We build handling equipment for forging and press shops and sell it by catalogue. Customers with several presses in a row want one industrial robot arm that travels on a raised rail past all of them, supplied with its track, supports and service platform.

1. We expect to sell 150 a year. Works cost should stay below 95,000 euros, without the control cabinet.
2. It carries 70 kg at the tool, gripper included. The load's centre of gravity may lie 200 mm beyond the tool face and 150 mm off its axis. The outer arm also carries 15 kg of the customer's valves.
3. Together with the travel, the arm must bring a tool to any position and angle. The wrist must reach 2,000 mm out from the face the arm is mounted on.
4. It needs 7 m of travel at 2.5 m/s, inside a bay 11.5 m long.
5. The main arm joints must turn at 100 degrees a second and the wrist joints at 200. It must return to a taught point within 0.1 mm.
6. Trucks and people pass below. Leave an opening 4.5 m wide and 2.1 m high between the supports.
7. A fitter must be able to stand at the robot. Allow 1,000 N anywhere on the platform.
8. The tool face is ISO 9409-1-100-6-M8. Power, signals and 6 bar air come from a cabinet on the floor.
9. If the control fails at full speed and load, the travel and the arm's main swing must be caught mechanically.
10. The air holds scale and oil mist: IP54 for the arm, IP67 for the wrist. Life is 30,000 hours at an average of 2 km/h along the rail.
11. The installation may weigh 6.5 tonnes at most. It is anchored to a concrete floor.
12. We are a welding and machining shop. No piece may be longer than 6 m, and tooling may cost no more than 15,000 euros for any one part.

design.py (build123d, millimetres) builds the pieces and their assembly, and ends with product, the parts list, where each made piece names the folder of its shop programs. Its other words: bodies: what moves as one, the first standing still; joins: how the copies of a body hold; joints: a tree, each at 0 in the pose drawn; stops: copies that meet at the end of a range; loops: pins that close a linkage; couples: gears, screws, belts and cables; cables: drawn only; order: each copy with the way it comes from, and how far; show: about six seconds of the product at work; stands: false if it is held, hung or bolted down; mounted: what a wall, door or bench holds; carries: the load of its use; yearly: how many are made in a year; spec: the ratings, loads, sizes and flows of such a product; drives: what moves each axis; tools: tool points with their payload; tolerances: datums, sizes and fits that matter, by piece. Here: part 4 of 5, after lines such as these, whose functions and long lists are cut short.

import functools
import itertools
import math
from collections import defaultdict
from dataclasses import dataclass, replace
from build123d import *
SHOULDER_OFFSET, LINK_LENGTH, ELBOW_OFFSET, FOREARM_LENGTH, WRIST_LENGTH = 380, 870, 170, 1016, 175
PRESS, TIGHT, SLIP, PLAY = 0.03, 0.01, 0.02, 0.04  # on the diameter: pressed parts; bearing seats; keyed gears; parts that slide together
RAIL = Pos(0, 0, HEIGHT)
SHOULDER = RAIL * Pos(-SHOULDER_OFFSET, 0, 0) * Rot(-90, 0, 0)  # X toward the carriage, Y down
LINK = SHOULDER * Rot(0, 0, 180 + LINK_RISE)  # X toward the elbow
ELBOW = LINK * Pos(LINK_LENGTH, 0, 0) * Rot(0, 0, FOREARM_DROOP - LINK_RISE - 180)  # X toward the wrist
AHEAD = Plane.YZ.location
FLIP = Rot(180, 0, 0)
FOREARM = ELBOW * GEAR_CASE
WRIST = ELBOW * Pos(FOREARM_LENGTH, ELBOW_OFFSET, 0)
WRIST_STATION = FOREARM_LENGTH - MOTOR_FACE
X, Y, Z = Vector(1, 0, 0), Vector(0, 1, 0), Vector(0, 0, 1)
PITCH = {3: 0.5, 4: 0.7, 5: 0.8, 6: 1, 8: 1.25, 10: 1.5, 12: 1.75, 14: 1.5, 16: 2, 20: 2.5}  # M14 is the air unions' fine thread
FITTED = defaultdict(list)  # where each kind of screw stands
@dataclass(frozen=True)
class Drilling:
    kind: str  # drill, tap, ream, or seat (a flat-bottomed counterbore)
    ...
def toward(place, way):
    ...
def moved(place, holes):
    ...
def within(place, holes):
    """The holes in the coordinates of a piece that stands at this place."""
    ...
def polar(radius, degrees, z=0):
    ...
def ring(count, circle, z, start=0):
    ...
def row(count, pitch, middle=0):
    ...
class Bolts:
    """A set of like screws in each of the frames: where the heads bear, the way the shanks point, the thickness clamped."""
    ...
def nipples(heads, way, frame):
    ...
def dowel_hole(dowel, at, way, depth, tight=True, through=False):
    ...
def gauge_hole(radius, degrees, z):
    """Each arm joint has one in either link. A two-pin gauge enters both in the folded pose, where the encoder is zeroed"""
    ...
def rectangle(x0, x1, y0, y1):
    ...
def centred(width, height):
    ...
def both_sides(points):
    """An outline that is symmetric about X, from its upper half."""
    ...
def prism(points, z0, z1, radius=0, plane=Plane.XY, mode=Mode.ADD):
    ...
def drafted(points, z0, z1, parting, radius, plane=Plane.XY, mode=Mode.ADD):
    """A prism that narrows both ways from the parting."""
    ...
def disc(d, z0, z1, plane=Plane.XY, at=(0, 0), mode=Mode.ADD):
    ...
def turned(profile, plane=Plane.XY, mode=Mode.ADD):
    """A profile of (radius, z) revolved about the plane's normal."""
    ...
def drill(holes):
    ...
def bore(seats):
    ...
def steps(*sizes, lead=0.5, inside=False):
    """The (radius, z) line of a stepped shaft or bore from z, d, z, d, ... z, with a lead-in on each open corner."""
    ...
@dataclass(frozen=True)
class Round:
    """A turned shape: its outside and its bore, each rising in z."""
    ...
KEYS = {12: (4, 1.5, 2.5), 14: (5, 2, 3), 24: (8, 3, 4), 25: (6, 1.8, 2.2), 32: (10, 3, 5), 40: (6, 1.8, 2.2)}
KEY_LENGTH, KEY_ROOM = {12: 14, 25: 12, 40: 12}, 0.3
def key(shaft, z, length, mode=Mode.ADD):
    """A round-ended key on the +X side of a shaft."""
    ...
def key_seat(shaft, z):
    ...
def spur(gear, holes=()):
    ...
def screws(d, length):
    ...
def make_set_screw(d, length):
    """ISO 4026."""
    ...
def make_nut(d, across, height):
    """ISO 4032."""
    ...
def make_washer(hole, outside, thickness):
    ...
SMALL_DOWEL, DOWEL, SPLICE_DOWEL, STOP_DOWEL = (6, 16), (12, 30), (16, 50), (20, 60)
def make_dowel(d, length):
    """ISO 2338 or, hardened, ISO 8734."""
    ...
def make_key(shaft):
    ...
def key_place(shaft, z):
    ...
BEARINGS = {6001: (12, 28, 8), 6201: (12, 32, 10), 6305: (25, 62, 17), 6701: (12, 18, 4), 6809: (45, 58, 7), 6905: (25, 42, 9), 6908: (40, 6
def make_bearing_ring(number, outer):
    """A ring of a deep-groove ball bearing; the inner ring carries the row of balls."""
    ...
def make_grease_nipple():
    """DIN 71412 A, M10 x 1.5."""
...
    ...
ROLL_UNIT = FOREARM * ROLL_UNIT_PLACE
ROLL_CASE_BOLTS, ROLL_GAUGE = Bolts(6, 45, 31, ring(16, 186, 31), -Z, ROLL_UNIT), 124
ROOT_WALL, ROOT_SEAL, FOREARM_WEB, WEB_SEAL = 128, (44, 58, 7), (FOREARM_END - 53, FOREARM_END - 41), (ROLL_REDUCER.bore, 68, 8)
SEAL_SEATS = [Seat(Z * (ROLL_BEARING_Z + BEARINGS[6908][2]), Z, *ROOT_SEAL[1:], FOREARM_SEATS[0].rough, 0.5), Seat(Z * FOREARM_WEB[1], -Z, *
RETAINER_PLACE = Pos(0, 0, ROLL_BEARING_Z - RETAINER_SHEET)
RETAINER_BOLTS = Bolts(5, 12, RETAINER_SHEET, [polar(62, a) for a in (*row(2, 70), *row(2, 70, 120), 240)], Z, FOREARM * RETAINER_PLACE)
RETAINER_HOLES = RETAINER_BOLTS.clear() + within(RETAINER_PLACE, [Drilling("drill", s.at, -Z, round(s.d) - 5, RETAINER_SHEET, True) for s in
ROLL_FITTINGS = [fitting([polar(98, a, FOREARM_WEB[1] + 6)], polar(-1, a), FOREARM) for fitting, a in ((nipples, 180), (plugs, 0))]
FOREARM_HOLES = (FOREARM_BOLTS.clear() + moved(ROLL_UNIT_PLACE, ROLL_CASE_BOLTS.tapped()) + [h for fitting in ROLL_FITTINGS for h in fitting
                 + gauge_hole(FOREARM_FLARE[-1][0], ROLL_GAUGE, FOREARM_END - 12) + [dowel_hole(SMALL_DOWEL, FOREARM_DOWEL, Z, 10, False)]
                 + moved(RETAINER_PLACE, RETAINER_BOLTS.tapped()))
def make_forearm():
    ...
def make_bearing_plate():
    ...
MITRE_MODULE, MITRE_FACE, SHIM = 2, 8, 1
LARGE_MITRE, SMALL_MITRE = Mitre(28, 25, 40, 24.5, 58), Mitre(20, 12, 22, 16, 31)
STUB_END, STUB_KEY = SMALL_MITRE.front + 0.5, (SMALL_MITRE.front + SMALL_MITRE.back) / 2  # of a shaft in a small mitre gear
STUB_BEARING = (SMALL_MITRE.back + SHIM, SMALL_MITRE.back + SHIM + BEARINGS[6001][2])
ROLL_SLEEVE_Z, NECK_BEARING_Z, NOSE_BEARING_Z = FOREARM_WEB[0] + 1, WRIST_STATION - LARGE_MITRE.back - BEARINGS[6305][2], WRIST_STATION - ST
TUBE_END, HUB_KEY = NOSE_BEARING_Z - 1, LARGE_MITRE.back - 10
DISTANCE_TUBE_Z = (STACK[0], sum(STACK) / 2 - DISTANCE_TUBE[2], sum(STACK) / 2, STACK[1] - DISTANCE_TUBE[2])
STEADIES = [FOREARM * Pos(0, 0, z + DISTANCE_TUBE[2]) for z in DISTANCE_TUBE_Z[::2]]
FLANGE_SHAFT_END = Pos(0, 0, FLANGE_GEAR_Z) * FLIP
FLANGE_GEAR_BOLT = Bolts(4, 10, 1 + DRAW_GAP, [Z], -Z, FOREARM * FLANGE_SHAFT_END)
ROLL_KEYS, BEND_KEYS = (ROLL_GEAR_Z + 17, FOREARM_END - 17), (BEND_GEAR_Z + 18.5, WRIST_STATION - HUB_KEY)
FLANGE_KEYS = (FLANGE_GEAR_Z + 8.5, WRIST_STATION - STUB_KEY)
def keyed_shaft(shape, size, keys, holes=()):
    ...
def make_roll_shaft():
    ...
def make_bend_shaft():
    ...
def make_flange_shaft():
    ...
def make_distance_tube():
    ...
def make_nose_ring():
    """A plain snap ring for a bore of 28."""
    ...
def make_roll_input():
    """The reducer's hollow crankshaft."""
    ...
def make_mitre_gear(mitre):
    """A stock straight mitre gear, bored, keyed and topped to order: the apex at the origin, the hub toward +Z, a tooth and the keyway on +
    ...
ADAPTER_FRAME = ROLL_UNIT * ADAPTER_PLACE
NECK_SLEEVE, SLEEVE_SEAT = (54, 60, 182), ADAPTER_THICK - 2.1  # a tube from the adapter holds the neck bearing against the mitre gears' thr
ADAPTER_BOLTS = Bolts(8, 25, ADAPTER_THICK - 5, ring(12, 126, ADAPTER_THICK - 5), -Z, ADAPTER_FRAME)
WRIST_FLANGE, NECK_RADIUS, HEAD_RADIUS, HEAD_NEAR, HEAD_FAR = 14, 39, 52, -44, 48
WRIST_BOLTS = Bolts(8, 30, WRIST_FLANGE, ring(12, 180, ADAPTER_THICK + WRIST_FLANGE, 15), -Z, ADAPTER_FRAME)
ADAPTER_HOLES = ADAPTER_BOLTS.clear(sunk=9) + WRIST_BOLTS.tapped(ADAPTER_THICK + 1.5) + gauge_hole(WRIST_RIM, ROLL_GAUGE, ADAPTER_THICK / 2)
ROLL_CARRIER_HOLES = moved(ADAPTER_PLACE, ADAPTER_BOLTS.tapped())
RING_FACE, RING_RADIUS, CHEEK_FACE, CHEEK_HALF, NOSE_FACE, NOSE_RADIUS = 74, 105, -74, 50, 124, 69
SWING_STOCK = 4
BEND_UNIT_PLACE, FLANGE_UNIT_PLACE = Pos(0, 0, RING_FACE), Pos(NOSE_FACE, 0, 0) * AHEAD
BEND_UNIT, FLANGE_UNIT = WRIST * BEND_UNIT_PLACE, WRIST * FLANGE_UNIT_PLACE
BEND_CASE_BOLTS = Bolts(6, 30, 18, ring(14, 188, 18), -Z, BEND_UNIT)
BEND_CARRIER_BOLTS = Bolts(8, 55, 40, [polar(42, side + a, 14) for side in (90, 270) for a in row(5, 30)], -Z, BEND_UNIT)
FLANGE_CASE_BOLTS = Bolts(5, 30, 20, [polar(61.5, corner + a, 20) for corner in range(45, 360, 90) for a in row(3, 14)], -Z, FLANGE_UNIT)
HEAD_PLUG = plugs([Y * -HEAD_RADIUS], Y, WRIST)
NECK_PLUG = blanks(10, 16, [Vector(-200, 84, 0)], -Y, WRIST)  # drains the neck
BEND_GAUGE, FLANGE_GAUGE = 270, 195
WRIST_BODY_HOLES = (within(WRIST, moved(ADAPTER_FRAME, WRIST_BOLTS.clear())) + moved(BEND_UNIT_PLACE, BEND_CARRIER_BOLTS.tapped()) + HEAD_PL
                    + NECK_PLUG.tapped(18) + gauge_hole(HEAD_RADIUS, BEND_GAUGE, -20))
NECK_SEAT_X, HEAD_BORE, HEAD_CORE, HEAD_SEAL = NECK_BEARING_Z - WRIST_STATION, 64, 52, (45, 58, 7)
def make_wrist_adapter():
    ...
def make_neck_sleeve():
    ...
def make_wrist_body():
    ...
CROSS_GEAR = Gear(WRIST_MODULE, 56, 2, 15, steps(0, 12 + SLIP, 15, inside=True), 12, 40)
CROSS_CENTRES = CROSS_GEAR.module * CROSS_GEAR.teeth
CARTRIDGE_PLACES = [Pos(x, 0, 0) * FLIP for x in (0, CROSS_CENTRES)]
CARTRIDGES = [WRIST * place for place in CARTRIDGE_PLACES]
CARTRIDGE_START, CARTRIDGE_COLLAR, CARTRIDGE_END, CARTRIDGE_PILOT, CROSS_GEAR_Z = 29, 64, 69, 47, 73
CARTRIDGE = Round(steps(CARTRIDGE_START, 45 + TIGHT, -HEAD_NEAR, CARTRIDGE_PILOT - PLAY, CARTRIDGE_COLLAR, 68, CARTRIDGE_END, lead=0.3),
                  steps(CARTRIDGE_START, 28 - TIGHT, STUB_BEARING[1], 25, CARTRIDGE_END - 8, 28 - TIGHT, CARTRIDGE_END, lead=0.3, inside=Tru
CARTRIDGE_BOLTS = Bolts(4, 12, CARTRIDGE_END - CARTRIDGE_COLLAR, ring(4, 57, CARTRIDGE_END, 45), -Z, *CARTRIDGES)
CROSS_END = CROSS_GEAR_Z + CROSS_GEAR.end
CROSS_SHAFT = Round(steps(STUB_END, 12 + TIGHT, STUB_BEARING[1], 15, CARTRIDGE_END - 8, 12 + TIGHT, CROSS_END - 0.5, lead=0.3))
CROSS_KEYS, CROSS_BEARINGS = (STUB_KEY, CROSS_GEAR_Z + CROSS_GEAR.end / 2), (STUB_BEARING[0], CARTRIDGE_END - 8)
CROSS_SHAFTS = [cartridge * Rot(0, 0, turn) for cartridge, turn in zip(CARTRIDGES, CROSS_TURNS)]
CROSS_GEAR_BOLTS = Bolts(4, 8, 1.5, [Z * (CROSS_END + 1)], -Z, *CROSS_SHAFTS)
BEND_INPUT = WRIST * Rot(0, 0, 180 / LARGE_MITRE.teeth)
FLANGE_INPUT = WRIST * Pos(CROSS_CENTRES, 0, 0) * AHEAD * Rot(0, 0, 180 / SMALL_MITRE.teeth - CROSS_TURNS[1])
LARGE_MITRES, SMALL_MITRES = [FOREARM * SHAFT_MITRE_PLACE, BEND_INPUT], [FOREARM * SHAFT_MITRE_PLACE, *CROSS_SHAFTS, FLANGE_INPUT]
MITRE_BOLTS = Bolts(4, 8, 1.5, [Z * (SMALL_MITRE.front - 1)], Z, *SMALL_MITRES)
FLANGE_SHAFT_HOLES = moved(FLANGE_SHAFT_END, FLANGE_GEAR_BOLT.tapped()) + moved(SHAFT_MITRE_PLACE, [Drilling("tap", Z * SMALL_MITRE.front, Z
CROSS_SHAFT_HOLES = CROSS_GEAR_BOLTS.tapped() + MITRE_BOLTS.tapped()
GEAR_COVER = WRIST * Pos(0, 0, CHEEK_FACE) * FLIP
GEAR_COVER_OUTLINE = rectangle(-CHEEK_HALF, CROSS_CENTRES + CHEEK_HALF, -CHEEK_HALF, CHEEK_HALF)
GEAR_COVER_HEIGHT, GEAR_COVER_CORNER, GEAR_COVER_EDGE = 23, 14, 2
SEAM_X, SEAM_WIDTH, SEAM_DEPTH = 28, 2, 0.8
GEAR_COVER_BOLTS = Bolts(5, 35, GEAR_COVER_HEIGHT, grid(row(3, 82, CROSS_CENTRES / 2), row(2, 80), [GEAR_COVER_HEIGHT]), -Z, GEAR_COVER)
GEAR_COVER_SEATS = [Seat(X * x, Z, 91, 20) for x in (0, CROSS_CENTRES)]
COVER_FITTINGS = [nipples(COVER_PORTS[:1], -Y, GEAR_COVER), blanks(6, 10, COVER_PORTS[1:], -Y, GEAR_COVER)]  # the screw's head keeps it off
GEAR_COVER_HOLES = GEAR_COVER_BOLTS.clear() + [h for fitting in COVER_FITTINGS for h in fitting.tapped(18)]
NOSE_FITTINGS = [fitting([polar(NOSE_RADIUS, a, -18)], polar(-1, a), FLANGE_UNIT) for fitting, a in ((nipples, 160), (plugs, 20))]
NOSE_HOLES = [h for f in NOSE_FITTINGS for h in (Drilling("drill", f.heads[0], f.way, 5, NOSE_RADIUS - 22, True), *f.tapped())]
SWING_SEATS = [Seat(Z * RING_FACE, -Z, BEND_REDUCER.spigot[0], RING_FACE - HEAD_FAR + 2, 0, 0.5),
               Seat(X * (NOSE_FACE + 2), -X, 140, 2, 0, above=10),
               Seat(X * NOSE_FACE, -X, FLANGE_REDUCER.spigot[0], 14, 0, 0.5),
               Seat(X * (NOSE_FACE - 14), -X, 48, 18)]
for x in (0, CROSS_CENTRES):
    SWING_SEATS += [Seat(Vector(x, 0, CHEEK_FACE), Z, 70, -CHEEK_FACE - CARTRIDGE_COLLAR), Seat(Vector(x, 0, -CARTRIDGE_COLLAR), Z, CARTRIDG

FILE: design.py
SWING_HOLES = (moved(BEND_UNIT_PLACE, BEND_CASE_BOLTS.tapped()) + gauge_hole(RING_RADIUS, BEND_GAUGE, RING_FACE - 12)
               + moved(FLANGE_UNIT_PLACE, FLANGE_CASE_BOLTS.tapped() + NOSE_HOLES + gauge_hole(NOSE_RADIUS, FLANGE_GAUGE, -7))
               + [h for place in CARTRIDGE_PLACES for h in moved(place, CARTRIDGE_BOLTS.tapped())] + within(WRIST, moved(GEAR_COVER, GEAR_COVER_BOLTS.tapped())))


def swing_casting(stock=0):
    """A fork round the wrist's head; the bridge is a 110 degree wedge, which clears the neck at both ends of J5."""
    near, far, apex = HEAD_NEAR - 2, HEAD_FAR + 2, HEAD_RADIUS + 3
    flank = [(apex, 5), (apex + (NOSE_RADIUS - 5) / math.tan(math.radians(55)), NOSE_RADIUS)]
    with BuildPart() as cheek:
        prism(GEAR_COVER_OUTLINE, CHEEK_FACE - stock, near, GEAR_COVER_CORNER)
        drafted(rectangle(-CHEEK_HALF, CROSS_CENTRES + CHEEK_HALF, CHEEK_FACE - SWING_STOCK, near), -60, 60, 0, 0, Plane.XZ, Mode.INTERSECT)
    with BuildPart() as ring_side:
        prism(both_sides([(0, RING_RADIUS - 4), (NOSE_FACE, CHEEK_HALF)]), far, RING_FACE + stock, 6)
        disc(2 * RING_RADIUS, far, RING_FACE + stock)
        drafted(rectangle(-2 * RING_RADIUS, NOSE_FACE, far, RING_FACE + SWING_STOCK), -110, 110, 0, 0, Plane.XZ, Mode.INTERSECT)
    with BuildPart() as part:
        prism(both_sides([*flank, (NOSE_FACE - 4, NOSE_RADIUS)]), near - 4, far + 4)
        prism(rectangle(0, NOSE_FACE, -CHEEK_HALF + 2, CHEEK_HALF - 2), near - 4, far + 4, mode=Mode.INTERSECT)
        turned([(0, apex + 1), *[(r, x + 1) for x, r in flank], (NOSE_RADIUS, NOSE_FACE + SWING_STOCK), (0, NOSE_FACE + SWING_STOCK)], Plane.YZ)
        drafted(centred(2 * (NOSE_FACE + SWING_STOCK), 200), -80, 80, 0, 0, Plane.XZ, Mode.INTERSECT)
        add([cheek.part, ring_side.part])
    return part.part


def make_swing_housing():
    with BuildPart() as part:
        add(swing_casting())
        bore(SWING_SEATS)
        drill(SWING_HOLES)
    return part.part


def make_cartridge():
    with BuildPart() as part:
        turned(CARTRIDGE.profile())
        drill(CARTRIDGE_BOLTS.clear())
    return part.part


def make_cross_shaft():
    return keyed_shaft(CROSS_SHAFT, 12, CROSS_KEYS, CROSS_SHAFT_HOLES)


def make_cross_gear():
    return spur(CROSS_GEAR)


def make_gear_cover():
    with BuildPart() as part:
        prism(GEAR_COVER_OUTLINE, 0, GEAR_COVER_HEIGHT, GEAR_COVER_CORNER)
        chamfer(part.edges().group_by(Axis.Z)[-1], GEAR_COVER_EDGE)
        bore(GEAR_COVER_SEATS)
        prism(rectangle(*row(2, SEAM_WIDTH, SEAM_X), -CHEEK_HALF, CHEEK_HALF), GEAR_COVER_HEIGHT - SEAM_DEPTH, GEAR_COVER_HEIGHT, mode=Mode.SUBTRACT)
        drill(GEAR_COVER_HOLES)
    return part.part


def make_flange_input():
    """The reducer's crankshaft with its keyed stub, z from the mitre gear's apex."""
    with BuildPart() as part:
        turned(Round(steps(STUB_END, SMALL_MITRE.bore, SMALL_MITRE.back + SHIM, FLANGE_REDUCER.bore, 63)).profile())
        turned(crank_ring(FLANGE_REDUCER), Plane.XY.offset(NOSE_FACE - CROSS_CENTRES))
        key_seat(SMALL_MITRE.bore, STUB_KEY)
        drill(MITRE_BOLTS.tapped())
    return part.part


BEND_TAIL = 12
BEND_COVER_PLACE = Pos(0, 0, BEND_REDUCER.neck[1])
BEND_COVER_FRAME = BEND_UNIT * BEND_COVER_PLACE
BEND_COVER = Round([(71.5, 0), (72, 0.5), (72, 4), (71, 5), (60, 5), (54, 13), (53, 13.5)], [(52, 0), (51, 1), (51, 4), (0, 4), (0, 13.5)])
BEND_COVER_BOLTS = Bolts(4, 12, 5, ring(8, 132, 5, 22.5), -Z, BEND_COVER_FRAME)
BEND_NIPPLE = nipples([Z * 13.5], -Z, BEND_COVER_FRAME)
BEND_COVER_HOLES = BEND_COVER_BOLTS.clear() + BEND_NIPPLE.tapped(9.5)
BEND_CASE_HOLES = BEND_CASE_BOLTS.clear() + moved(BEND_COVER_PLACE, BEND_COVER_BOLTS.tapped())


def make_bend_case():
    """A bridge across the case carries the input's tail."""
    with BuildPart() as part:
        add(make_reducer_case(BEND_REDUCER, BEND_CASE_HOLES))
        prism(centred(BEND_REDUCER.carrier[0] + 4, 22), BEND_REDUCER.carrier[2] + 1, BEND_REDUCER.neck[1])
        disc(BEND_TAIL + 0.1, 0, BEND_REDUCER.neck[1], mode=Mode.SUBTRACT)
    return part.part


def make_bend_input():
    """The reducer's crankshaft with its keyed stub, z from the mitre gear's apex."""
    with BuildPart() as part:
        turned(Round(steps(STUB_BEARING[0], LARGE_MITRE.bore + TIGHT, LARGE_MITRE.back, BEND_REDUCER.bore, RING_FACE + 20)).profile())
        turned(crank_ring(BEND_REDUCER), Plane.XY.offset(RING_FACE))
        key(LARGE_MITRE.bore, HUB_KEY, 18)
        disc(BEND_TAIL, RING_FACE, RING_FACE + BEND_REDUCER.neck[1])
    return part.part


def make_bend_cover():
    with BuildPart() as part:
        turned(BEND_COVER.profile())
        drill(BEND_COVER_HOLES)
    return part.part


# ISO 9409-1-100-6-M8: pilot 125 h8, recess 63 x 6, six M8 and two 8 H7 dowel holes on a circle of 100
TOOL_THICK = WRIST_LENGTH - NOSE_FACE - FLANGE_REDUCER.carrier[2]
TOOL_FLANGE_PLACE = Pos(0, 0, FLANGE_REDUCER.carrier[2])
TOOL = FLANGE_UNIT * TOOL_FLANGE_PLACE
TOOL_FLANGE = Round(steps(0, 124.97, TOOL_THICK, lead=1), steps(0, 50, TOOL_THICK - 6, 63, TOOL_THICK, lead=1, inside=True))
TOOL_BOLTS = Bolts(6, 25, TOOL_THICK - 7, ring(12, 77, TOOL_THICK - 7, 15), -Z, TOOL)
TOOL_HOLES = (TOOL_BOLTS.clear(sunk=7) + [Drilling("tap", p, -Z, 8, TOOL_THICK, True) for p in ring(6, 100, TOOL_THICK, 30)]
              + [Drilling("ream", p, -Z, 8, 15) for p in ring(2, 100, TOOL_THICK)])
TOOL_DOWEL = polar(38, 90)  # clocks the flange on its reducer
TOOL_DATUM_HOLES = [dowel_hole(SMALL_DOWEL, TOOL_DOWEL, Z, 10, False), *gauge_hole(62.5, FLANGE_GAUGE, 8)]
FLANGE_CARRIER_HOLES = moved(TOOL_FLANGE_PLACE, TOOL_BOLTS.tapped() + [dowel_hole(SMALL_DOWEL, TOOL_DOWEL, -Z, 10)])


def make_tool_flange():
    with BuildPart() as part:
        turned(TOOL_FLANGE.profile())
        drill(TOOL_HOLES + TOOL_DATUM_HOLES)
    return part.part


def copies(piece, places):
    return [place * piece for place in places]


def up(z):
    return Pos(0, 0, z)


LARGE_MOTORS = [RAIL_MOTOR, SHOULDER_MOTOR]
PINION_BEARING_PLACES = [FOREARM * Pos(p) for p in PINION_BEARINGS]
CROSS_BEARING_PLACES = [cartridge * up(z) for cartridge in CARTRIDGES for z in CROSS_BEARINGS] + [FOREARM * up(NOSE_BEARING_Z)]
LOW_KEYS = [FOREARM * key_place(size, z) for size, keys in ((ROLL_GEAR.shaft, ROLL_KEYS), (BEND_GEAR.shaft, BEND_KEYS)) for z in keys]
SMALL_KEYS = [frame * key_place(12, z) for frame, keys in ((FOREARM, FLANGE_KEYS), *[(s, CROSS_KEYS) for s in CROSS_SHAFTS], (FLANGE_INPUT, [STUB_KEY])) for z in keys]
END_WASHERS = [*[s * up(CROSS_END) for s in CROSS_SHAFTS], FOREARM * FLANGE_SHAFT_END, *[m * up(SMALL_MITRE.front) * FLIP for m in SMALL_MITRES]]
SPACERS = {"Roll spacer": (40.1, 46, ROLL_BEARING_Z - ROLL_GEAR_Z - ROLL_GEAR.end), "Bend spacer": (25.1, 30, ROLL_GEAR_Z - BEND_GEAR_Z - BEND_GEAR.end),
           "Flange spacer": (12.1, 18, BEND_GEAR_Z - FLANGE_GEAR_Z - FLANGE_GEAR.end), "Cross spacer": (12.1, 16, CROSS_GEAR_Z - CARTRIDGE_END),
           "Mitre shim": (12.1, 15, SHIM)}  # the shims are picked to set the backlash

if __name__ == "__main__":
    assembly = Compound(children=[
        *copies(make_column_foot(), COLUMNS),  # Column foot
        *copies(make_column(), [c * COLUMN_MIDDLE for c in COLUMNS]),  # Column
        *copies(make_foot_gusset(), [c * g for c in COLUMNS for g in FOOT_GUSSETS]),  # Foot gusset
        *copies(make_column_cap(), [c * CAP_PLACE for c in COLUMNS]),  # Column cap
        *copies(make_earth_lug(), [*COLUMN_EARTH.frames, *BASE_EARTH.frames]),  # Earth lug
        *copies(make_brace_pad(), [s * pad for s in SIDES for pad in PADS]),  # Brace pad
        *copies(make_knee_brace(), [s * KNEE_PLACE for s in SIDES]),  # Knee brace
        *copies(make_floor_brace(), [s * STAY_PLACE for s in SIDES]),  # Floor brace
        RAIL * BEAMS[0] * make_near_beam(),  # Near beam-1
        RAIL * BEAMS[1] * make_far_beam(),  # Far beam-1
        *copies(make_beam_end_plate(), [RAIL * p for p in END_PLATES]),  # Beam end plate
        *copies(make_beam_seat(), [c * BEAM_SEAT_PLACE for c in COLUMNS]),  # Beam seat
        *copies(make_knee_seat(), [s * PADS[0] * KNEE_SEAT_PLACE for s in SIDES]),  # Knee seat
        *copies(make_seat_cleat(), SEAT_CLEATS),  # Seat cleat
        *copies(make_guide_strip(), GUIDE_STRIPS),  # Guide strip
        *copies(make_end_strip(), END_STRIPS),  # End strip
        *copies(make_rack_strip(), [RACK * place for place in RACK_STRIP_PLACES]),  # Rack strip
        *copies(make_limit_dog(), DOGS),  # Limit dog
        *copies(make_nut(20, 30, 18), [RAIL * Plane(h + Y * SPLICE_BOLTS.grip, z_dir=Y).location for h in SPLICE_HEADS]),  # Nut M20
        *copies(make_dowel(*SPLICE_DOWEL), [RAIL * Plane(p, z_dir=Y).location for p in SPLICE_DOWELS]),  # Splice dowel
        *copies(make_hanger_plate(), [h * up(HANGER_TOP) for h in HANGERS]),  # Hanger plate
        *copies(make_hanger_post(), [h * POST_PLACE for h in HANGERS]),  # Hanger post
        *copies(make_hanger_gusset(), [h * g for h in HANGERS for g in HANGER_GUSSETS]),  # Hanger gusset
        *copies(make_hanger_shoe(), [h * SHOE_PLACE for h in HANGERS]),  # Hanger shoe
        *copies(make_catwalk_arm(), [RAIL * Pos(POST_X, y, 0) * ARM_PLACE for y in ARM_Y if y != SPAN_MIDDLE]),  # Catwalk arm
        MIDDLE_ARM * make_middle_arm(),  # Middle arm-1
        *copies(make_catwalk_tab(), TABS),  # Catwalk tab
        *copies(make_knee_post(), KNEE_POSTS),  # Knee post
        *copies(make_arm_cap(), [RAIL * Pos(DECK_FRONT, y, ARM_Z) * FACING_OUT for y in ARM_Y]),  # Arm cap
        *copies(make_long_stringer(), STRINGERS[LONG_BAY]),  # Long stringer
        *copies(make_short_stringer(), STRINGERS[SHORT_BAY]),  # Short stringer
        *copies(make_catwalk_kerb(), [middle * Pos(0, y, 0) * ALONG_RAIL for middle in KERB_RUNS for y in row(2, KERB_LENGTH)]),  # Catwalk kerb
        *copies(make_tube_plug(KERB), KERB_PLUGS),  # Kerb plug
        *copies(make_tube_plug(ARM), ARM_PLUGS),  # Arm plug
        *copies(make_mesh_panel(), [RAIL * Pos(DECK_FRONT + KERB.w + MESH_WIDTH / 2, y, DECK) for y in row(8, MESH_LENGTH, SPAN_MIDDLE)]),  # Mesh panel
        *copies(make_catwalk_ledge(), [c * LEDGE_PLACE for c in COLUMNS]),  # Catwalk ledge
        *copies(make_guide_rail(LONG), GUIDES[LONG]),  # Long guide rail
        *copies(make_guide_rail(SHORT), GUIDES[SHORT]),  # Short guide rail
        RACK * make_rack(),  # Rack-1
        *copies(make_end_stop(), STOPS),  # End stop

        *copies(make_buffer(*BUFFER), FITTED["End buffer"]),  # End buffer
        *copies(make_chain_trough(), TROUGHS),  # Chain trough
        *copies(make_glide_bar(), GLIDE_BARS),  # Glide bar
        *copies(make_chain_link(), LINK_PLACES),  # Chain link
        CHAIN_END * make_chain_link(DRIVER_BOLTS, TOW_RISER),  # Chain end link-1
        ANCHOR * make_chain_link(ANCHOR_BOLTS),  # Chain anchor-1
        *copies(make_nut(8, 13, 6.8), [*[CHAIN_END * Plane(h, z_dir=-Y).location for h in CHAIN_HEADS], JACK * Plane(JACK_HOLES[-1].at, z_dir=Y).location]),  # Nut M8

        *copies(make_guide_block(), [CARRIAGE * b for b in BLOCKS]),  # Guide block
        CARRIAGE * make_carriage_plate(),  # Carriage plate-1
        *copies(make_dowel(*DOWEL), [SHOULDER * Pos(p - X * 12) * AHEAD for p in DOWELS]),  # Dowel
        TOW * make_tow_arm(),  # Tow arm-1
        TRAY * make_cable_tray(),  # Cable tray-1
        *copies(make_clamp_jaw(), JAWS),  # Cable clamp
        *copies(make_nut(6, 10, 5.2), JAW_NUTS),  # Nut M6
        FITTED["Limit switch"][0] * make_limit_switch(),  # Limit switch-1
        DRIVE * make_pinion_guard(),  # Pinion guard-1
        DRIVE * make_gearbox_case(),  # Rail gearbox case-1
        RAIL_MOTOR * make_gearbox_input(),  # Rail gearbox input-1
        PINION_BOLTS.frames[0] * make_gearbox_output(),  # Rail gearbox output-1
        PINION_BOLTS.frames[0] * up(PINION_Z) * make_rail_pinion(),  # Rail pinion-1
        JACK * make_jack_block(),  # Jack block-1
        FITTED["Greasing axle"][0] * make_greasing_axle(),  # Greasing axle-1
        GREASER_FRAME * up(GREASER_Z) * spur(GREASER),  # Greasing pinion-1
        *copies(make_motor_frame(LARGE_MOTOR), LARGE_MOTORS),  # Large motor frame
        *copies(make_motor_stator(LARGE_MOTOR), LARGE_MOTORS),  # Large motor stator
        *copies(make_motor_rotor(LARGE_MOTOR), [RAIL_MOTOR, SHOULDER_ROTOR]),  # Large motor rotor
        *copies(make_motor_brake(LARGE_MOTOR), LARGE_MOTORS),  # Large motor brake
        *copies(make_motor_encoder(LARGE_MOTOR), LARGE_MOTORS),  # Large motor encoder
        *copies(make_motor_board(LARGE_MOTOR), LARGE_MOTORS),  # Large motor board

        SHOULDER * make_shoulder_base(),  # Shoulder base-1
        SHOULDER * Pos(RAIL_LEADS[0]) * make_grommet(LEAD_HOLES[0], BASE_WALL + 1, LARGE_MOTOR.lead),  # Large grommet-1
        SHOULDER * Pos(RAIL_LEADS[1]) * make_grommet(LEAD_HOLES[1], BASE_WALL + 1, ENCODER_LEAD),  # Grommet-1
        SHOULDER_COVER * UNDER_COVER * make_shoulder_gasket(),  # Shoulder gasket-1
        SHOULDER_COVER * make_shoulder_cover(),  # Shoulder cover-1
        FITTED["Eyebolt"][0] * Rot(0, 0, 90) * make_eyebolt(EYEBOLT),  # Eyebolt-1
        FITTED["Cover eyebolt"][0] * make_eyebolt(COVER_EYEBOLT),  # Cover eyebolt-1
        STOP_BLOCK_FRAME * make_stop_block(),  # Stop block-1
        *copies(make_dowel(*STOP_DOWEL), [STOP_BLOCK_FRAME * Pos(p - Z * STOP_DOWEL_DEPTH) for p in STOP_DOWELS]),  # Stop dowel
        *copies(make_shoulder_stopper(), FITTED["Shoulder stopper"]),  # Shoulder stopper
        PANEL * UNDER_PANEL * make_connector_gasket(),  # Connector gasket-1
        PANEL * make_connector_plate(),  # Connector plate-1
        *copies(make_base_socket(), SOCKET_BOLTS.frames),  # Base socket
        *copies(make_base_plug(), SOCKET_BOLTS.frames),  # Base plug
        *copies(make_air_union(), FITTED["Air union"]),  # Air union
        BATTERY_BOX * UNDER_PANEL * make_battery_gasket(),  # Battery gasket-1
        BATTERY_BOX * make_battery_box(),  # Battery box-1
        BATTERY_BOX * make_battery_lid(),  # Battery lid-1
        *copies(make_cell(), CELLS),  # Cell
        CABLE_TUBE_PLACE * make_cable_tube(),  # Cable tube-1
        SHOULDER_MOTOR * IN_GROOVE * make_o_ring(LARGE_MOTOR.pilot),  # Large motor O-ring-1
        SHOULDER_ROTOR * up(PINION_GAP) * make_shoulder_pinion(),  # Shoulder pinion-1
        SHOULDER_ROTOR * up(PINION_GAP + SHOULDER_PINION.end) * make_washer(10.5, 40, 3),  # Washer M10-1
        SHOULDER_GEAR_PLACE * make_shoulder_gear(),  # Shoulder gear-1
        SHOULDER_GEAR_PLACE * make_shoulder_input(),  # Shoulder reducer input-1
        SHOULDER_UNIT * make_reducer_case(SHOULDER_REDUCER, SHOULDER_CASE_BOLTS.clear(sunk=13)),  # Shoulder reducer case-1
        SHOULDER_UNIT * make_reducer_carrier(SHOULDER_REDUCER, SHOULDER_CARRIER_HOLES, (-18, 72), passage=TUBE_SEAL[0] + 2),  # Shoulder reducer carrier-1
        *copies(make_main_bearing(SHOULDER_REDUCER), [SHOULDER_UNIT * up(z) for z in SHOULDER_REDUCER.bearing_stations()]),  # Shoulder main bearing
        SHOULDER_UNIT * make_lip_seal(SHOULDER_REDUCER),  # Shoulder lip seal-1
        SHOULDER_UNIT * IN_GROOVE * make_o_ring(SHOULDER_REDUCER.spigot[0]),  # Shoulder O-ring-1
        LINK * make_lower_link(),  # Lower link-1
        LINK * up(HUB_SEAT - RELIEF - TUBE_SEAL[2]) * make_shaft_seal(*TUBE_SEAL),  # Tube seal-1
        LINK * HARNESS_PLATE_PLACE * make_harness_plate(),  # Harness plate-1
        LINK * CLAMP_PLACE * make_conduit_clamp(),  # Conduit clamp-1

        ELBOW_UNIT * make_reducer_case(ELBOW_REDUCER, ELBOW_CASE_HOLES),  # Elbow reducer case-1
        ELBOW_UNIT * make_reducer_carrier(ELBOW_REDUCER, ELBOW_CARRIER_HOLES + CRANK_WAYS),  # Elbow reducer carrier-1
        ELBOW_DRIVE * make_elbow_input(),  # Elbow reducer input-1
        *copies(make_main_bearing(ELBOW_REDUCER), [ELBOW_UNIT * up(z) for z in ELBOW_REDUCER.bearing_stations()]),  # Elbow main bearing
        ELBOW_UNIT * make_lip_seal(ELBOW_REDUCER),  # Elbow lip seal-1
        ELBOW_UNIT * IN_GROOVE * make_o_ring(ELBOW_REDUCER.spigot[0]),  # Elbow O-ring-1
        ELBOW_DRIVE * make_elbow_motor_flange(),  # Elbow motor flange-1
        FITTED["Long grease nipple"][0] * make_long_nipple(),  # Long grease nipple-1
        NIPPLE_SEAT * make_washer(*NIPPLE_WASHER),  # Sealing washer-1
        ELBOW_DRIVE * IN_GROOVE * make_o_ring(ELBOW_MOTOR.pilot),  # Elbow motor O-ring-1
        ELBOW_DRIVE * make_motor_frame(ELBOW_MOTOR),  # Elbow motor frame-1
        ELBOW_DRIVE * make_motor_stator(ELBOW_MOTOR),  # Elbow motor stator-1
        ELBOW_DRIVE * make_motor_rotor(ELBOW_MOTOR),  # Elbow motor rotor-1
        ELBOW_DRIVE * make_motor_brake(ELBOW_MOTOR),  # Elbow motor brake-1
        ELBOW_DRIVE * make_motor_encoder(ELBOW_MOTOR),  # Elbow motor encoder-1
        ELBOW_DRIVE * make_motor_board(ELBOW_MOTOR),  # Elbow motor board-1
        ELBOW * make_elbow_housing(),  # Elbow housing-1
        ELBOW_COVER * UNDER_COVER * make_elbow_gasket(),  # Elbow gasket-1
        ELBOW_COVER * make_elbow_cover(),  # Elbow cover-1
        SIDE_COVER * UNDER_COVER * make_side_gasket(),  # Side gasket-1
        SIDE_COVER * make_elbow_side_cover(),  # Elbow side cover-1
        TOOL_SOCKET * make_tool_socket(),  # Tool socket-1
        HOOD * make_conduit_elbow(),  # Conduit elbow-1
        HOOD * make_conduit_gland(),  # Conduit gland-1
        *copies(make_motor_frame(WRIST_MOTOR), WRIST_MOTORS),  # Wrist motor frame
        *copies(make_motor_stator(WRIST_MOTOR), WRIST_MOTORS),  # Wrist motor stator
        *copies(make_motor_rotor(WRIST_MOTOR), WRIST_ROTORS),  # Wrist motor rotor
        *copies(make_motor_brake(WRIST_MOTOR), WRIST_MOTORS),  # Wrist motor brake
        *copies(make_motor_encoder(WRIST_MOTOR), WRIST_MOTORS),  # Wrist motor encoder
        *copies(make_motor_board(WRIST_MOTOR), WRIST_MOTORS),  # Wrist motor board
        *copies(make_o_ring(WRIST_MOTOR.pilot), [motor * IN_GROOVE for motor in WRIST_MOTORS]),  # Wrist motor O-ring

        WRIST_ROTORS[0] * up(PINION_GAP) * make_roll_pinion(),  # Roll pinion-1
        WRIST_ROTORS[1] * up(PINION_GAP) * make_bend_pinion(),  # Bend pinion-1
        WRIST_ROTORS[2] * up(PINION_GAP) * make_flange_pinion(),  # Flange pinion-1
        *copies(make_washer(5.3, 20, 1.5), PINION_ENDS),  # Washer M5

        FOREARM * make_forearm(),  # Forearm-1
        *copies(make_dowel(*SMALL_DOWEL), [frame * Pos(p - Z * SMALL_DOWEL[1] / 2) for frame, p in ((FOREARM, FOREARM_DOWEL), (TOOL, TOOL_DOWEL))]),  # Small dowel
        FOREARM * up(SEAL_SEATS[0].at.Z + ROOT_SEAL[2]) * FLIP * make_shaft_seal(*ROOT_SEAL),  # Root seal-1
        FOREARM * up(FOREARM_WEB[1] - WEB_SEAL[2]) * make_shaft_seal(*WEB_SEAL),  # Web seal-1
        FOREARM * make_roll_shaft(),  # Roll shaft-1
        FOREARM * make_bend_shaft(),  # Bend shaft-1
        FOREARM * make_flange_shaft(),  # Flange shaft-1
        FOREARM * up(ROLL_GEAR_Z) * make_roll_gear(),  # Roll gear-1
        FOREARM * up(BEND_GEAR_Z) * make_bend_gear(),  # Bend gear-1
        FOREARM * up(FLANGE_GEAR_Z) * make_flange_gear(),  # Flange gear-1
        FOREARM * up(ROLL_GEAR_Z + ROLL_GEAR.end) * make_washer(*SPACERS["Roll spacer"]),  # Roll spacer-1
        FOREARM * up(BEND_GEAR_Z + BEND_GEAR.end) * make_washer(*SPACERS["Bend spacer"]),  # Bend spacer-1
        FOREARM * up(FLANGE_GEAR_Z + FLANGE_GEAR.end) * make_washer(*SPACERS["Flange spacer"]),  # Flange spacer-1
        *copies(make_distance_tube(), [FOREARM * up(z) for z in DISTANCE_TUBE_Z]),  # Distance tube
        FOREARM * up(WRIST_STATION - STUB_BEARING[0]) * make_nose_ring(),  # Snap ring-1
        FOREARM * RETAINER_PLACE * make_bearing_plate(),  # Bearing plate-1
        *copies(make_bearing_ring(6701, False), STEADIES),  # Bearing 6701 inner
        *copies(make_bearing_ring(6701, True), STEADIES),  # Bearing 6701 outer
        FOREARM * up(ROLL_GEAR_Z) * make_bearing_ring(16005, False),  # Bearing 16005 inner-1
        FOREARM * up(ROLL_GEAR_Z) * make_bearing_ring(16005, True),  # Bearing 16005 outer-1
        *copies(make_key(25), LOW_KEYS),  # Low key
        *copies(make_key(12), SMALL_KEYS),  # Small key
        FOREARM * up(ROLL_BEARING_Z) * make_bearing_ring(6908, False),  # Bearing 6908 inner-1
        FOREARM * up(ROLL_BEARING_Z) * make_bearing_ring(6908, True),  # Bearing 6908 outer-1
        *copies(make_bearing_ring(6905, False), PINION_BEARING_PLACES),  # Bearing 6905 inner
        *copies(make_bearing_ring(6905, True), PINION_BEARING_PLACES),  # Bearing 6905 outer
        FOREARM * up(BEND_GEAR_Z) * make_bearing_ring(6201, False),  # Bearing 6201 inner-1
        FOREARM * up(BEND_GEAR_Z) * make_bearing_ring(6201, True),  # Bearing 6201 outer-1
        FOREARM * up(NECK_BEARING_Z) * make_bearing_ring(6305, False),  # Bearing 6305 inner-1
        FOREARM * up(NECK_BEARING_Z) * make_bearing_ring(6305, True),  # Bearing 6305 outer-1
        ROLL_UNIT * make_reducer_case(ROLL_REDUCER, ROLL_CASE_BOLTS.clear(sunk=7)),  # Roll reducer case-1
        ROLL_UNIT * make_reducer_carrier(ROLL_REDUCER, ROLL_CARRIER_HOLES),  # Roll reducer carrier-1
        ROLL_UNIT * make_roll_input(),  # Roll reducer input-1
        *copies(make_main_bearing(ROLL_REDUCER), [ROLL_UNIT * up(z) for z in ROLL_REDUCER.bearing_stations()]),  # Roll main bearing
        ROLL_UNIT * make_lip_seal(ROLL_REDUCER),  # Roll lip seal-1
        ROLL_UNIT * IN_GROOVE * make_o_ring(ROLL_REDUCER.spigot[0]),  # Roll O-ring-1

        ADAPTER_FRAME * make_wrist_adapter(),  # Wrist adapter-1
        ADAPTER_FRAME * up(SLEEVE_SEAT) * make_neck_sleeve(),  # Neck sleeve-1
        WRIST * make_wrist_body(),  # Wrist body-1
        WRIST * make_swing_housing(),  # Swing housing-1
        WRIST * up(HEAD_NEAR + HEAD_SEAL[2]) * make_bearing_ring(6809, False),  # Bearing 6809 inner-1
        WRIST * up(HEAD_NEAR + HEAD_SEAL[2]) * make_bearing_ring(6809, True),  # Bearing 6809 outer-1
        WRIST * up(HEAD_NEAR) * make_shaft_seal(*HEAD_SEAL),  # Head seal-1
        *copies(make_mitre_gear(LARGE_MITRE), LARGE_MITRES),  # Large mitre gear
        *copies(make_mitre_gear(SMALL_MITRE), SMALL_MITRES),  # Small mitre gear
        *copies(make_washer(*SPACERS["Mitre shim"]), [m * up(SMALL_MITRE.back) for m in SMALL_MITRES]),  # Mitre shim
        BEND_UNIT * make_bend_case(),  # Bend reducer case-1
        BEND_UNIT * make_reducer_carrier(BEND_REDUCER, BEND_CARRIER_BOLTS.clear(sunk=8), pilot=(HEAD_BORE, -30, -26)),  # Bend reducer carrier-1
        BEND_INPUT * make_bend_input(),  # Bend reducer input-1
        *copies(make_main_bearing(BEND_REDUCER), [BEND_UNIT * up(z) for z in BEND_REDUCER.bearing_stations()]),  # Bend main bearing
        BEND_UNIT * make_lip_seal(BEND_REDUCER),  # Bend lip seal-1
        BEND_UNIT * IN_GROOVE * make_o_ring(BEND_REDUCER.spigot[0]),  # Bend O-ring-1
        BEND_COVER_FRAME * make_bend_cover(),  # Bend cover-1
        *copies(make_cartridge(), CARTRIDGES),  # Cartridge
        *copies(make_cross_shaft(), CROSS_SHAFTS),  # Cross shaft
        *copies(make_bearing_ring(6001, False), CROSS_BEARING_PLACES),  # Bearing 6001 inner
        *copies(make_bearing_ring(6001, True), CROSS_BEARING_PLACES),  # Bearing 6001 outer
        *copies(make_cross_gear(), [s * up(CROSS_GEAR_Z) for s in CROSS_SHAFTS]),  # Cross gear
        *copies(make_washer(*SPACERS["Cross spacer"]), [s * up(CARTRIDGE_END) for s in CROSS_SHAFTS]),  # Cross spacer
        *copies(make_washer(4.3, 18, 1), END_WASHERS),  # Washer M4
        GEAR_COVER * make_gear_cover(),  # Gear cover-1
        FLANGE_UNIT * make_reducer_case(FLANGE_REDUCER, FLANGE_CASE_BOLTS.clear(sunk=6)),  # Flange reducer case-1
        FLANGE_UNIT * make_reducer_carrier(FLANGE_REDUCER, FLANGE_CARRIER_HOLES, (-11, 24), (50, 30, 34)),  # Flange reducer carrier-1
        FLANGE_INPUT * make_flange_input(),  # Flange reducer input-1
        *copies(make_main_bearing(FLANGE_REDUCER), [FLANGE_UNIT * up(z) for z in FLANGE_REDUCER.bearing_stations()]),  # Flange main bearing
        FLANGE_UNIT * make_lip_seal(FLANGE_REDUCER),  # Flange lip seal-1
        FLANGE_UNIT * IN_GROOVE * make_o_ring(FLANGE_REDUCER.spigot[0]),  # Flange O-ring-1
        TOOL * make_tool_flange(),  # Tool flange-1

        *copies(make_grease_nipple(), FITTED["Grease nipple"]),  # Grease nipple
        *copies(make_set_screw(10, 10), FITTED["Grease plug"]),  # Grease plug
        *screws(3, 8),  # Screw M3x8
        *screws(4, 8),  # Screw M4x8
        *screws(4, 10),  # Screw M4x10
        *screws(4, 12),  # Screw M4x12
        *screws(4, 16),  # Screw M4x16
        *screws(5, 12),  # Screw M5x12
        *screws(5, 16),  # Screw M5x16
        *screws(5, 20),  # Screw M5x20
        *screws(5, 30),  # Screw M5x30
        *screws(5, 35),  # Screw M5x35
        *screws(5, 90),  # Screw M5x90
        *screws(6, 10),  # Screw M6x10
        *screws(6, 16),  # Screw M6x16
        *screws(6, 20),  # Screw M6x20
        *screws(6, 25),  # Screw M6x25
        *screws(6, 30),  # Screw M6x30
        *screws(6, 45),  # Screw M6x45
        *screws(6, 50),  # Screw M6x50
        *screws(6, 55),  # Screw M6x55
        *screws(6, 60),  # Screw M6x60
        *screws(6, 65),  # Screw M6x65
        *screws(8, 12),  # Screw M8x12
        *screws(8, 20),  # Screw M8x20
        *screws(8, 25),  # Screw M8x25
        *screws(8, 30),  # Screw M8x30
        *screws(8, 35),  # Screw M8x35
        *screws(8, 45),  # Screw M8x45
        *screws(8, 55),  # Screw M8x55
        *screws(10, 16),  # Screw M10x16
        *screws(10, 25),  # Screw M10x25
        *screws(10, 30),  # Screw M10x30
        *screws(10, 50),  # Screw M10x50
        *screws(12, 25),  # Screw M12x25
        *screws(12, 30),  # Screw M12x30
        *screws(12, 35),  # Screw M12x35
        *screws(12, 40),  # Screw M12x40
        *screws(12, 50),  # Screw M12x50
        *screws(12, 55),  # Screw M12x55
        *screws(16, 45),  # Screw M16x45
        *screws(16, 100),  # Screw M16x100
        *screws(16, 200),  # Screw M16x200
        *screws(20, 45),  # Screw M20x45
        *screws(20, 55),  # Screw M20x55
        *screws(20, 75),  # Screw M20x75
    ])

# ================================================================ the product
YELLOW, WHITE, BLACK = "#f2be1a paint", "#eef0f2 paint", "#1b1b1d paint"
S235, S355, GEAR_STEEL = "mild steel S235", "structural steel S355", "case-hardening steel 16MnCr5"


def made(material, finish, *names):
    return {name: {"folder": name.lower().replace(" ", "_"), "material": material, "finish": finish} for name in names}


def bought(name, finish, material, grams, holes=(), stud=None, fine=0):
    threads = [{"male": False, "d": h.d, "pitch": h.pitch, "from": h.at, "to": h.at + h.way * h.depth} for h in holes if h.kind == "tap"]
    if stud:
        threads.append({"male": True, "d": stud[0], "pitch": fine or PITCH[stud[0]], "from": [0, 0, 0], "to": [0, 0, -stud[1]]})
    return {"bought": name, "finish": finish, "material": material, "grams": round(grams, 1), **({"threads": threads} if threads else {})}


def motor_pieces(size, motor):
    name = f"AC servo motor 200 V {motor.name}, with spring-applied brake and absolute encoder"
    return {f"{size} motor frame": bought(name, BLACK, "aluminium", 0.2 * motor.grams),
            f"{size} motor stator": bought(name, "copper", "steel", 0.42 * motor.grams),
            f"{size} motor rotor": bought(name, "steel", "steel", 0.21 * motor.grams, motor.end_hole()),
            f"{size} motor brake": bought(name, "dark grey paint", "steel", 0.14 * motor.grams),
            f"{size} motor encoder": bought(name, "#c0282d plastic", "PBT-GF30", 0.025 * motor.grams),
            f"{size} motor board": bought(name, "green plastic", "FR4", 0.0012 * motor.body ** 2),
            f"{size} motor O-ring": {"bought": f"ORING {math.ceil(motor.pilot)}x{O_RING_CORD}"}}

def reducer_pieces(joint, unit, case_holes=(), carrier_holes=(), input_holes=()):
    name, (case, carrier, crank) = f"cycloidal reducer {unit.name}", unit.grams
    return {f"{joint} reducer case": bought(name, BLACK, "steel", case, case_holes),
            f"{joint} reducer carrier": bought(name, "steel", "steel", carrier, carrier_holes),
            f"{joint} reducer input": bought(name, "steel", "steel", crank, input_holes),
            f"{joint} main bearing": bought(name, "chrome", "steel", 0.03 * unit.carrier[0] * unit.race ** 2),
            f"{joint} lip seal": bought(name, "black rubber", "rubber NBR", 0.06 * unit.carrier[0]),
            f"{joint} O-ring": {"bought": f"ORING {unit.spigot[0]}x{O_RING_CORD}"}}


PIECES = {
    **made(S355, WHITE, "Column", "Near beam", "Far beam", "Knee brace", "Guide strip", "End strip", "Rack strip"),
    **made(S235, WHITE, "Column foot", "Foot gusset", "Column cap", "Brace pad", "Floor brace", "Beam end plate", "Beam seat", "Knee seat", "Hanger plate",
           "Hanger post", "Hanger gusset", "Hanger shoe", "Catwalk arm", "Middle arm", "Catwalk tab", "Arm cap", "Long stringer", "Short stringer", "Catwalk kerb", "Catwalk ledge",
           "Knee post", "Seat cleat", "End stop", "Limit dog", "Chain trough"),
    **made(S235, BLACK, "Carriage plate", "Tow arm", "Cable tray", "Jack block"),
    **made(S235, YELLOW, "Connector plate", "Harness plate", "Stop block"),
    **made("ductile iron", YELLOW, "Shoulder base", "Lower link"),
    # The foundry treats A356 to T6 before it is machined
    **made("aluminium A356", YELLOW, "Shoulder cover", "Elbow housing", "Elbow cover", "Forearm", "Wrist body", "Swing housing"),
    **made("aluminium 5052-H32", YELLOW, "Elbow side cover"),
    **made("aluminium 6061-T6", YELLOW, "Wrist adapter", "Bend cover", "Gear cover"),
    **made("aluminium 6061-T6", "aluminium", "Elbow motor flange", "Neck sleeve"),
    **made("PA12", "black plastic", "Pinion guard"),
    **made(GEAR_STEEL, "steel", "Rail pinion", "Shoulder pinion", "Shoulder gear", "Roll pinion", "Bend pinion", "Flange pinion",
           "Roll gear", "Bend gear", "Flange gear", "Cross gear"),
    **made("steel C45", "steel", "Cable tube", "Roll shaft", "Bend shaft", "Flange shaft", "Cartridge", "Cross shaft"),
    **made(S235, "steel", "Bearing plate", "Distance tube"),
    **made("steel C45", "blackened steel", "Tool flange"),
    **made("rubber NBR", "black rubber", "Shoulder gasket", "Elbow gasket", "Side gasket"),
    **made("foam", "black rubber", "Connector gasket", "Battery gasket"),
    **motor_pieces("Large", LARGE_MOTOR), **motor_pieces("Elbow", ELBOW_MOTOR), **motor_pieces("Wrist", WRIST_MOTOR),
    **reducer_pieces("Shoulder", SHOULDER_REDUCER, (), SHOULDER_CARRIER_HOLES, SHOULDER_GEAR_BOLTS.tapped()),
    **reducer_pieces("Elbow", ELBOW_REDUCER, ELBOW_CASE_HOLES, ELBOW_CARRIER_HOLES),
    **reducer_pieces("Roll", ROLL_REDUCER, (), ROLL_CARRIER_HOLES),
    **reducer_pieces("Bend", BEND_REDUCER, BEND_CASE_HOLES),
    **reducer_pieces("Flange", FLANGE_REDUCER, (), FLANGE_CARRIER_HOLES, MITRE_BOLTS.tapped()),
    "Rail gearbox case": bought("planetary gearbox 5:1, 450 N m, flange output", BLACK, "steel", 11000, GEARBOX_HOLES),
    "Rail gearbox input": bought("planetary gearbox 5:1, 450 N m, flange output", "steel", "steel", 900),
    "Rail gearbox output": bought("planetary gearbox 5:1, 450 N m, flange output", "steel", "steel", 5500, PINION_BOLTS.tapped()),
    "Greasing pinion": bought("lubricating pinion of open-cell polyurethane, module 3, on its axle", "#b9a57a plastic", "TPU", 25),
    "Greasing axle": bought("lubricating pinion of open-cell polyurethane, module 3, on its axle", "zinc steel", "steel", 130, stud=(10, GREASER_AXLE.length)),
    **{f"{name} guide rail": bought(f"profile guide rail for roller blocks, size 45 x {length}, hardened and ground", "steel", "steel", 10.4 * length)
       for name, length in zip(("Long", "Short"), GUIDE_LENGTHS)},
    "Guide block": bought("recirculating roller linear guide block with wipers, size 45, long, C 116 kN", "blackened steel", "steel", 4100, BLOCK_BOLTS.tapped()),
    "Rack": bought("hardened and ground gear rack, module 3, 29 x 29", "blackened steel", "steel", 52000),
    "Mesh panel": bought("expanded metal walkway panel, mesh 76 x 40", "grey paint", S235, 12000),
    **{name: bought("gliding cable carrier chain 156 x 38, pitch 125, radius 200", "black plastic", "PA6-GF30", 380)
       for name in ("Chain link", "Chain end link", "Chain anchor")},
    "Glide bar": bought(f"glide bar for a cable carrier's trough, {GLIDE_WIDTH} x {CHAIN_DEPTH} x {TROUGH_LENGTH}", "black plastic", "HDPE", 5300),
    "Cable clamp": bought("half of a strain-relief cable clamp for a cable carrier, bored to order", "aluminium", "aluminium", 150),
    "Limit switch": bought("inductive proximity switch M12 x 1, flush, Sn 4, 24 V, normally closed, with plug", "zinc steel", "brass", 45,
                           stud=(LIMIT_SWITCH.d, SWITCH_REACH), fine=LIMIT_SWITCH.fine),
    "End buffer": bought("cellular polyurethane buffer 160 x 160, 6.4 kJ, with steel face and M12 stud", "black rubber", "TPU", 2900, stud=(12, 18)),
    "Shoulder stopper": bought("one-use crash buffer {} x {}, energy absorber of pre-crushed aluminium honeycomb, ".format(*STOPPER_SIZE)
                               + f"{STOPPER_KN * STOPPER_STROKE} J, {STOPPER_KN} kN over {STOPPER_STROKE} mm, with steel end plates and M12 stud",
                               BLACK, "aluminium", 330, stud=(12, 18)),
    "Stop dowel": bought("hardened dowel pin ISO 8734 {} x {}".format(*STOP_DOWEL), "steel", "steel", 147),
    "Large grommet": bought("membrane grommet M32 for cables of 15 to 24", "black rubber", "rubber NBR", 9),
    "Grommet": bought("membrane grommet for cables of 5 to 14", "black rubber", "rubber NBR", 3),
    **{name: bought("shaft seal DIN 3760 A {} x {} x {}".format(*size), "black rubber", "rubber NBR", 0.28 * size[1])
       for name, size in (("Tube seal", TUBE_SEAL), ("Root seal", ROOT_SEAL), ("Web seal", WEB_SEAL), ("Head seal", HEAD_SEAL))},
    "Kerb plug": bought("ribbed plug for tube 40 x 40 x 3", "white plastic", "LDPE", 10),
    "Arm plug": bought("ribbed plug for tube 60 x 60 x 8", "white plastic", "LDPE", 19),
    "Earth lug": bought("ring cable lug DIN 46234 8-10 for the protective earth", "zinc steel", "copper", 4),
    "Air union": bought("bulkhead push-in union M14 x 1.5 for air hose 8, 10 bar", "zinc steel", "brass", 40, stud=(14, -UNION_ENDS[0])),
    "Snap ring": {**bought("snap ring for a bore, SB 28", "blackened steel", "spring steel", 1.4), "flexible": True},
    "Grease plug": {"bought": "ISO4026 M10x10"},
    "Eyebolt": bought("eyebolt DIN 580 M16", "blackened steel", "steel", 280, stud=(16, 27)),
    "Cover eyebolt": bought("eyebolt DIN 580 M8", "blackened steel", "steel", 40, stud=(8, 13)),
    "Grease nipple": bought("grease nipple DIN 71412 A M10 x 1.5", "zinc steel", "steel", 10, stud=(10, 8)),
    "Long grease nipple": bought("grease nipple DIN 71412 A M8 x 1.25 with extension 52", "zinc steel", "steel", 42, stud=(ELBOW_NIPPLE.d, ELBOW_NIPPLE.length)),
    "Sealing washer": bought("rubber washer {} x {} x {}".format(*NIPPLE_WASHER), "black rubber", "rubber NBR", 0.6),
    "Large mitre gear": bought("hardened mitre gear, module 2, 28 teeth, keyed bore 25, counterbore 28 with ring groove", "steel", "steel", 250),
    "Small mitre gear": bought("hardened mitre gear, module 2, 20 teeth, keyed bore 12", "steel", "steel", 70),
    **{name: bought(f"parallel key {norm} B {KEYS[shaft][0]} x {sum(KEYS[shaft][1:]):g} x {KEY_LENGTH[shaft]}", "steel", "steel", 2)
       for name, norm, shaft in (("Low key", "DIN 6885-3", 25), ("Small key", "DIN 6885", 12))},
    "Washer M10": bought("large washer 10.5 x 40 x 3", "zinc steel", "steel", 27),
    "Washer M5": bought("large washer 5.3 x 20 x 1.5", "zinc steel", "steel", 3),
    "Washer M4": bought("large washer 4.3 x 18 x 1", "zinc steel", "steel", 2),
    **{name: bought(f"ground spacer ring {d:.0f} x {outside} x {width}", "steel", "steel", 0.006 * (outside ** 2 - d ** 2) * width)
       for name, (d, outside, width) in SPACERS.items()},
    **{name: bought("modular rectangular connector, size 10B, 690 V, coded, power contacts 100 A, with earth contact, hood and gland, IP65", "#8d99a8 paint", "aluminium", 250)
       for name in ("Base socket", "Base plug")},
    "Tool socket": bought("M23 flange receptacle with keyed plug, 19 poles, 150 V 8 A, IP67", "zinc steel", "zinc", 140),
    "Conduit elbow": bought("split flanged elbow with cable gland for conduit 42, IP65", "#8d99a8 paint", "aluminium", 230),
    "Conduit gland": bought("split flanged elbow with cable gland for conduit 42, IP65", "black plastic", "PA6", 35),
    "Conduit clamp": bought("ribbed pipe clamp DIN 3015 for 42", "#1d2b22 plastic", "PP", 70),
    **{name: bought("sealed battery holder for four C cells, 6 V, with lid, 1 A fuse and blocking diode", "black plastic", "ABS", grams, holes)
       for name, grams, holes in (("Battery box", 110, LID_BOLTS.tapped()), ("Battery lid", 22, ()))},
    "Cell": bought("alkaline cell LR14 (C), 1.5 V", "#b87333 paint", "steel", 68),
    **{name: {"bought": f"ISO2338 {d}x{length}"} for name, (d, length) in (("Small dowel", SMALL_DOWEL), ("Dowel", DOWEL), ("Splice dowel", SPLICE_DOWEL))},
    "Nut M20": {"bought": "ISO4032 M20"},
    "Nut M8": {"bought": "ISO4032 M8"},
    "Nut M6": {"bought": "ISO4032 M6"},
    **{f"Bearing {number} {part}": bought(f"ball bearing {number}-2RS, {d} x {outside} x {width}", "chrome", "steel", 0.0021 * (outside ** 2 - d ** 2) * width)
       for number, (d, outside, width) in BEARINGS.items() for part in ("inner", "outer")},
    **{name: {"bought": name.replace("Screw", "ISO4762"), "finish": "blackened steel"} for name in FITTED if name.startswith("Screw")},
}

# ---------------------------------------------------------------- order of assembly, with each copy's body and joins
BODIES, JOINS = defaultdict(list, frame=[]), []


def named(piece, *numbers):
    return [f"{piece}-{n}" for n in numbers or [1]]


def put(way, travel, **bodies):
    """A step: these copies, by the body that carries them, come from this way."""
    for body, names in bodies.items():
        BODIES[body] += names
    return {"put": sum(bodies.values(), []), "from": way, "travel": travel}


def joined(how, name, to, way, travel, body="frame"):
    JOINS.extend([name, other, how] for other in to)
    return put(way, travel, **{body: [name]})


def screw_in(bolts, body, only=None, lots=1):
    """A step for each way that the screws point; lots parts the sets that stand on both sides of something."""
    ways = defaultdict(list)
    for k, (frame, names) in enumerate(zip(bolts.frames, bolts.sets)):
        for n, name in enumerate(names if only in (None, k) else []):
            ways[tuple(round(v, 6) + 0 for v in toward(frame, -bolts.way)), n * lots // len(names)].append(name)
    return [put(way, bolts.length + 25, **{body: names}) for (way, _), names in ways.items()]


def aside(name, way, travel, *group):
    return [{"group": name, "steps": list(group)}, {"put": ["@" + name], "from": way, "travel": travel}]


def axis(frame):
    return toward(frame, Z)


def motor_step(size, number, frame, body, rotor):
    still = [f"{size} motor {part}-{number}" for part in ("frame", "stator", "brake", "encoder", "board")]
    return put(-axis(frame), 120, **{body: still, rotor: named(f"{size} motor rotor", number)})


def sealed_motor_steps(size, number, frame, body, rotor, seal=1):
    return [motor_step(size, number, frame, body, rotor), put(axis(frame), 80, **{body: named(f"{size} motor O-ring", seal)})]


def reducer_steps(joint, frame, case, carrier, crank):
    still = named(f"{joint} reducer case") + named(f"{joint} main bearing", 1, 2) + named(f"{joint} lip seal")
    return [put(axis(frame), 100, **{case: still, carrier: named(f"{joint} reducer carrier"), crank: named(f"{joint} reducer input")}),
            put(-axis(frame), 80, **{case: named(f"{joint} O-ring")})]


def bearing_step(number, way, travel, shaft, housing, copy=1, floats=None):
    """shaft and housing: the copy that takes each ring, and its body. floats: the one of them in or on which its ring slides."""
    inner, outer = (f"Bearing {number} {part}-{copy}" for part in ("inner", "outer"))
    JOINS.extend([part, seat[0], "press"] for part, seat in ((inner, shaft), (outer, housing)) if seat[0] != floats)
    return put(way, travel, **{shaft[1]: [inner], housing[1]: [outer]})


def column_steps(k):
    column, foot = f"Column-{k + 1}", f"Column foot-{k + 1}"
    gussets = [joined("weld", f"Foot gusset-{8 * k + n + 1}", [column, foot], toward(place, X), 250) for n, place in enumerate(FOOT_GUSSETS)]
    return aside(f"column {k + 1}", Z, 200, put(Z, 50, frame=[foot]), joined("weld", column, [foot], Z, 100), *gussets,
                 joined("weld", f"Column cap-{k + 1}", [column], Z, 100))


def beam_steps(k, name):
    beam, strips = f"{name} beam-1", [n - STRIPS[NEAR].start + 1 for n in STRIPS[k]]
    parts = [(named("Beam end plate", 2 * k + 1), -Y), (named("Beam end plate", 2 * k + 2), Y),
             (named("Beam seat", k + 1) + named("Knee seat", 2 * k + 1, 2 * k + 2), -Z),
             (named("Guide strip", *range(2 * strips[0] - 1, 2 * strips[-1] + 1)) + named("Rack strip", *strips) + named("Limit dog", k + 1), -X),
             (named("End strip", 1, 2) * (k == NEAR) + named("Seat cleat", 2 * k + 1, 2 * k + 2), -X)]
    return aside(f"beam {k + 1}", Z, 700, put(Z, 50, frame=[beam]), *[joined("weld", n, [beam], way, 100) for names, way in parts for n in names])


def brace_steps(k):
    out, pads, knee, stay = toward(SIDES[k], Y), named("Brace pad", *range(4 * k + 1, 4 * k + 5)), f"Knee brace-{k + 1}", f"Floor brace-{k + 1}"
    return [*aside(f"knee {k + 1}", -X, 600, put(Z, 50, frame=[knee]), joined("weld", pads[0], [knee], Z, 100), joined("weld", pads[1], [knee], -out, 100)),
            *aside(f"stay {k + 1}", out, 900, put(Z, 50, frame=[stay]), joined("weld", pads[2], [stay], -out, 100), joined("weld", pads[3], [stay], -Z, 100)),
            *[step for bolts in PAD_BOLTS for step in screw_in(bolts, "frame", k, lots=2)]]


def hanger_steps(k):
    top, post = f"Hanger plate-{k + 1}", f"Hanger post-{k + 1}"
    gussets = [joined("weld", f"Hanger gusset-{4 * k + n + 1}", [top, post], toward(place, X), 150) for n, place in enumerate(HANGER_GUSSETS)]
    return aside(f"hanger {k + 1}", -X, 500, put(Z, 50, frame=[top]), joined("weld", post, [top], -Z, 100), *gussets,
                 joined("weld", f"Hanger shoe-{k + 1}", [post], -Z, 100))

def catwalk_steps():
    kerbs, arms, posts = named("Catwalk kerb", 1, 2, 3, 4), named("Catwalk arm", *range(1, len(ARM_Y))), named("Knee post", 1, 2, 3, 4)
    arms.insert(ARM_Y.index(SPAN_MIDDLE), "Middle arm-1")
    hung, outer = ([arms[ARM_Y.index(y)] for y in stations] for stations in (HANGER_Y, KNEE_ARM_Y))
    halves = [[put(Z, 50, frame=[kerbs[k]]), joined("weld", kerbs[k + 2], [kerbs[k]], Z, 100)] for k in (NEAR, FAR)]
    for k, (arm, y) in enumerate(zip(arms, ARM_Y)):
        halves[y > SPAN_MIDDLE] += [joined("weld", arm, [kerbs[y > SPAN_MIDDLE]], -Z, 100), joined("weld", f"Arm cap-{k + 1}", [arm], -X, 100)]
    for name, bay in (("Long stringer", LONG_BAY), ("Short stringer", SHORT_BAY)):
        for n, k in enumerate(BAYS[bay]):
            half = ARM_Y[k + 1] > SPAN_MIDDLE
            own = [arms[a] for a in (k, k + 1) if (ARM_Y[a] > SPAN_MIDDLE) == half]
            halves[half].append(joined("weld", f"{name}-{n + 1}", own, -Z, 150))
    halves[FAR] += [joined("weld", tab, [to], -Z, 100) for tab, to in zip(named("Catwalk tab", 1, 2), (kerbs[FAR], "Long stringer-3"))]
    for k, y in enumerate(row(8, MESH_LENGTH, SPAN_MIDDLE)):
        under = [arm for arm, at in zip(arms, ARM_Y) if abs(at - y) < MESH_LENGTH / 2]
        beside = [kerbs[y > SPAN_MIDDLE]] + [f"Mesh panel-{k}"] * (k % 4 > 0)
        halves[y > SPAN_MIDDLE].append(joined("weld", f"Mesh panel-{k + 1}", under + beside, Z, 150))
    # Shoes and ledges carry the catwalk until its arms are welded to their posts on site
    JOINS.extend([arm, f"Hanger post-{k + 1}", "weld"] for k, arm in enumerate(hung))
    open_ends = (("Kerb plug", kerbs, KERB_PLUGS), ("Arm plug", outer + posts, ARM_PLUGS))
    return [*aside("far catwalk", -X, 700, *halves[FAR]), *aside("near catwalk", -X, 700, *halves[NEAR]),
            *screw_in(SHOE_BOLTS, "frame"), *screw_in(TAB_BOLTS, "frame"),
            *[joined("weld", post, [arm, knee], Z, 100) for post, arm, knee in zip(posts, outer, named("Knee brace", 2, 1, 4, 3))],
            *[joined("press", f"{name}-{k + 1}", [tubes[k]], axis(place), 40) for name, tubes, places in open_ends for k, place in enumerate(places)]]
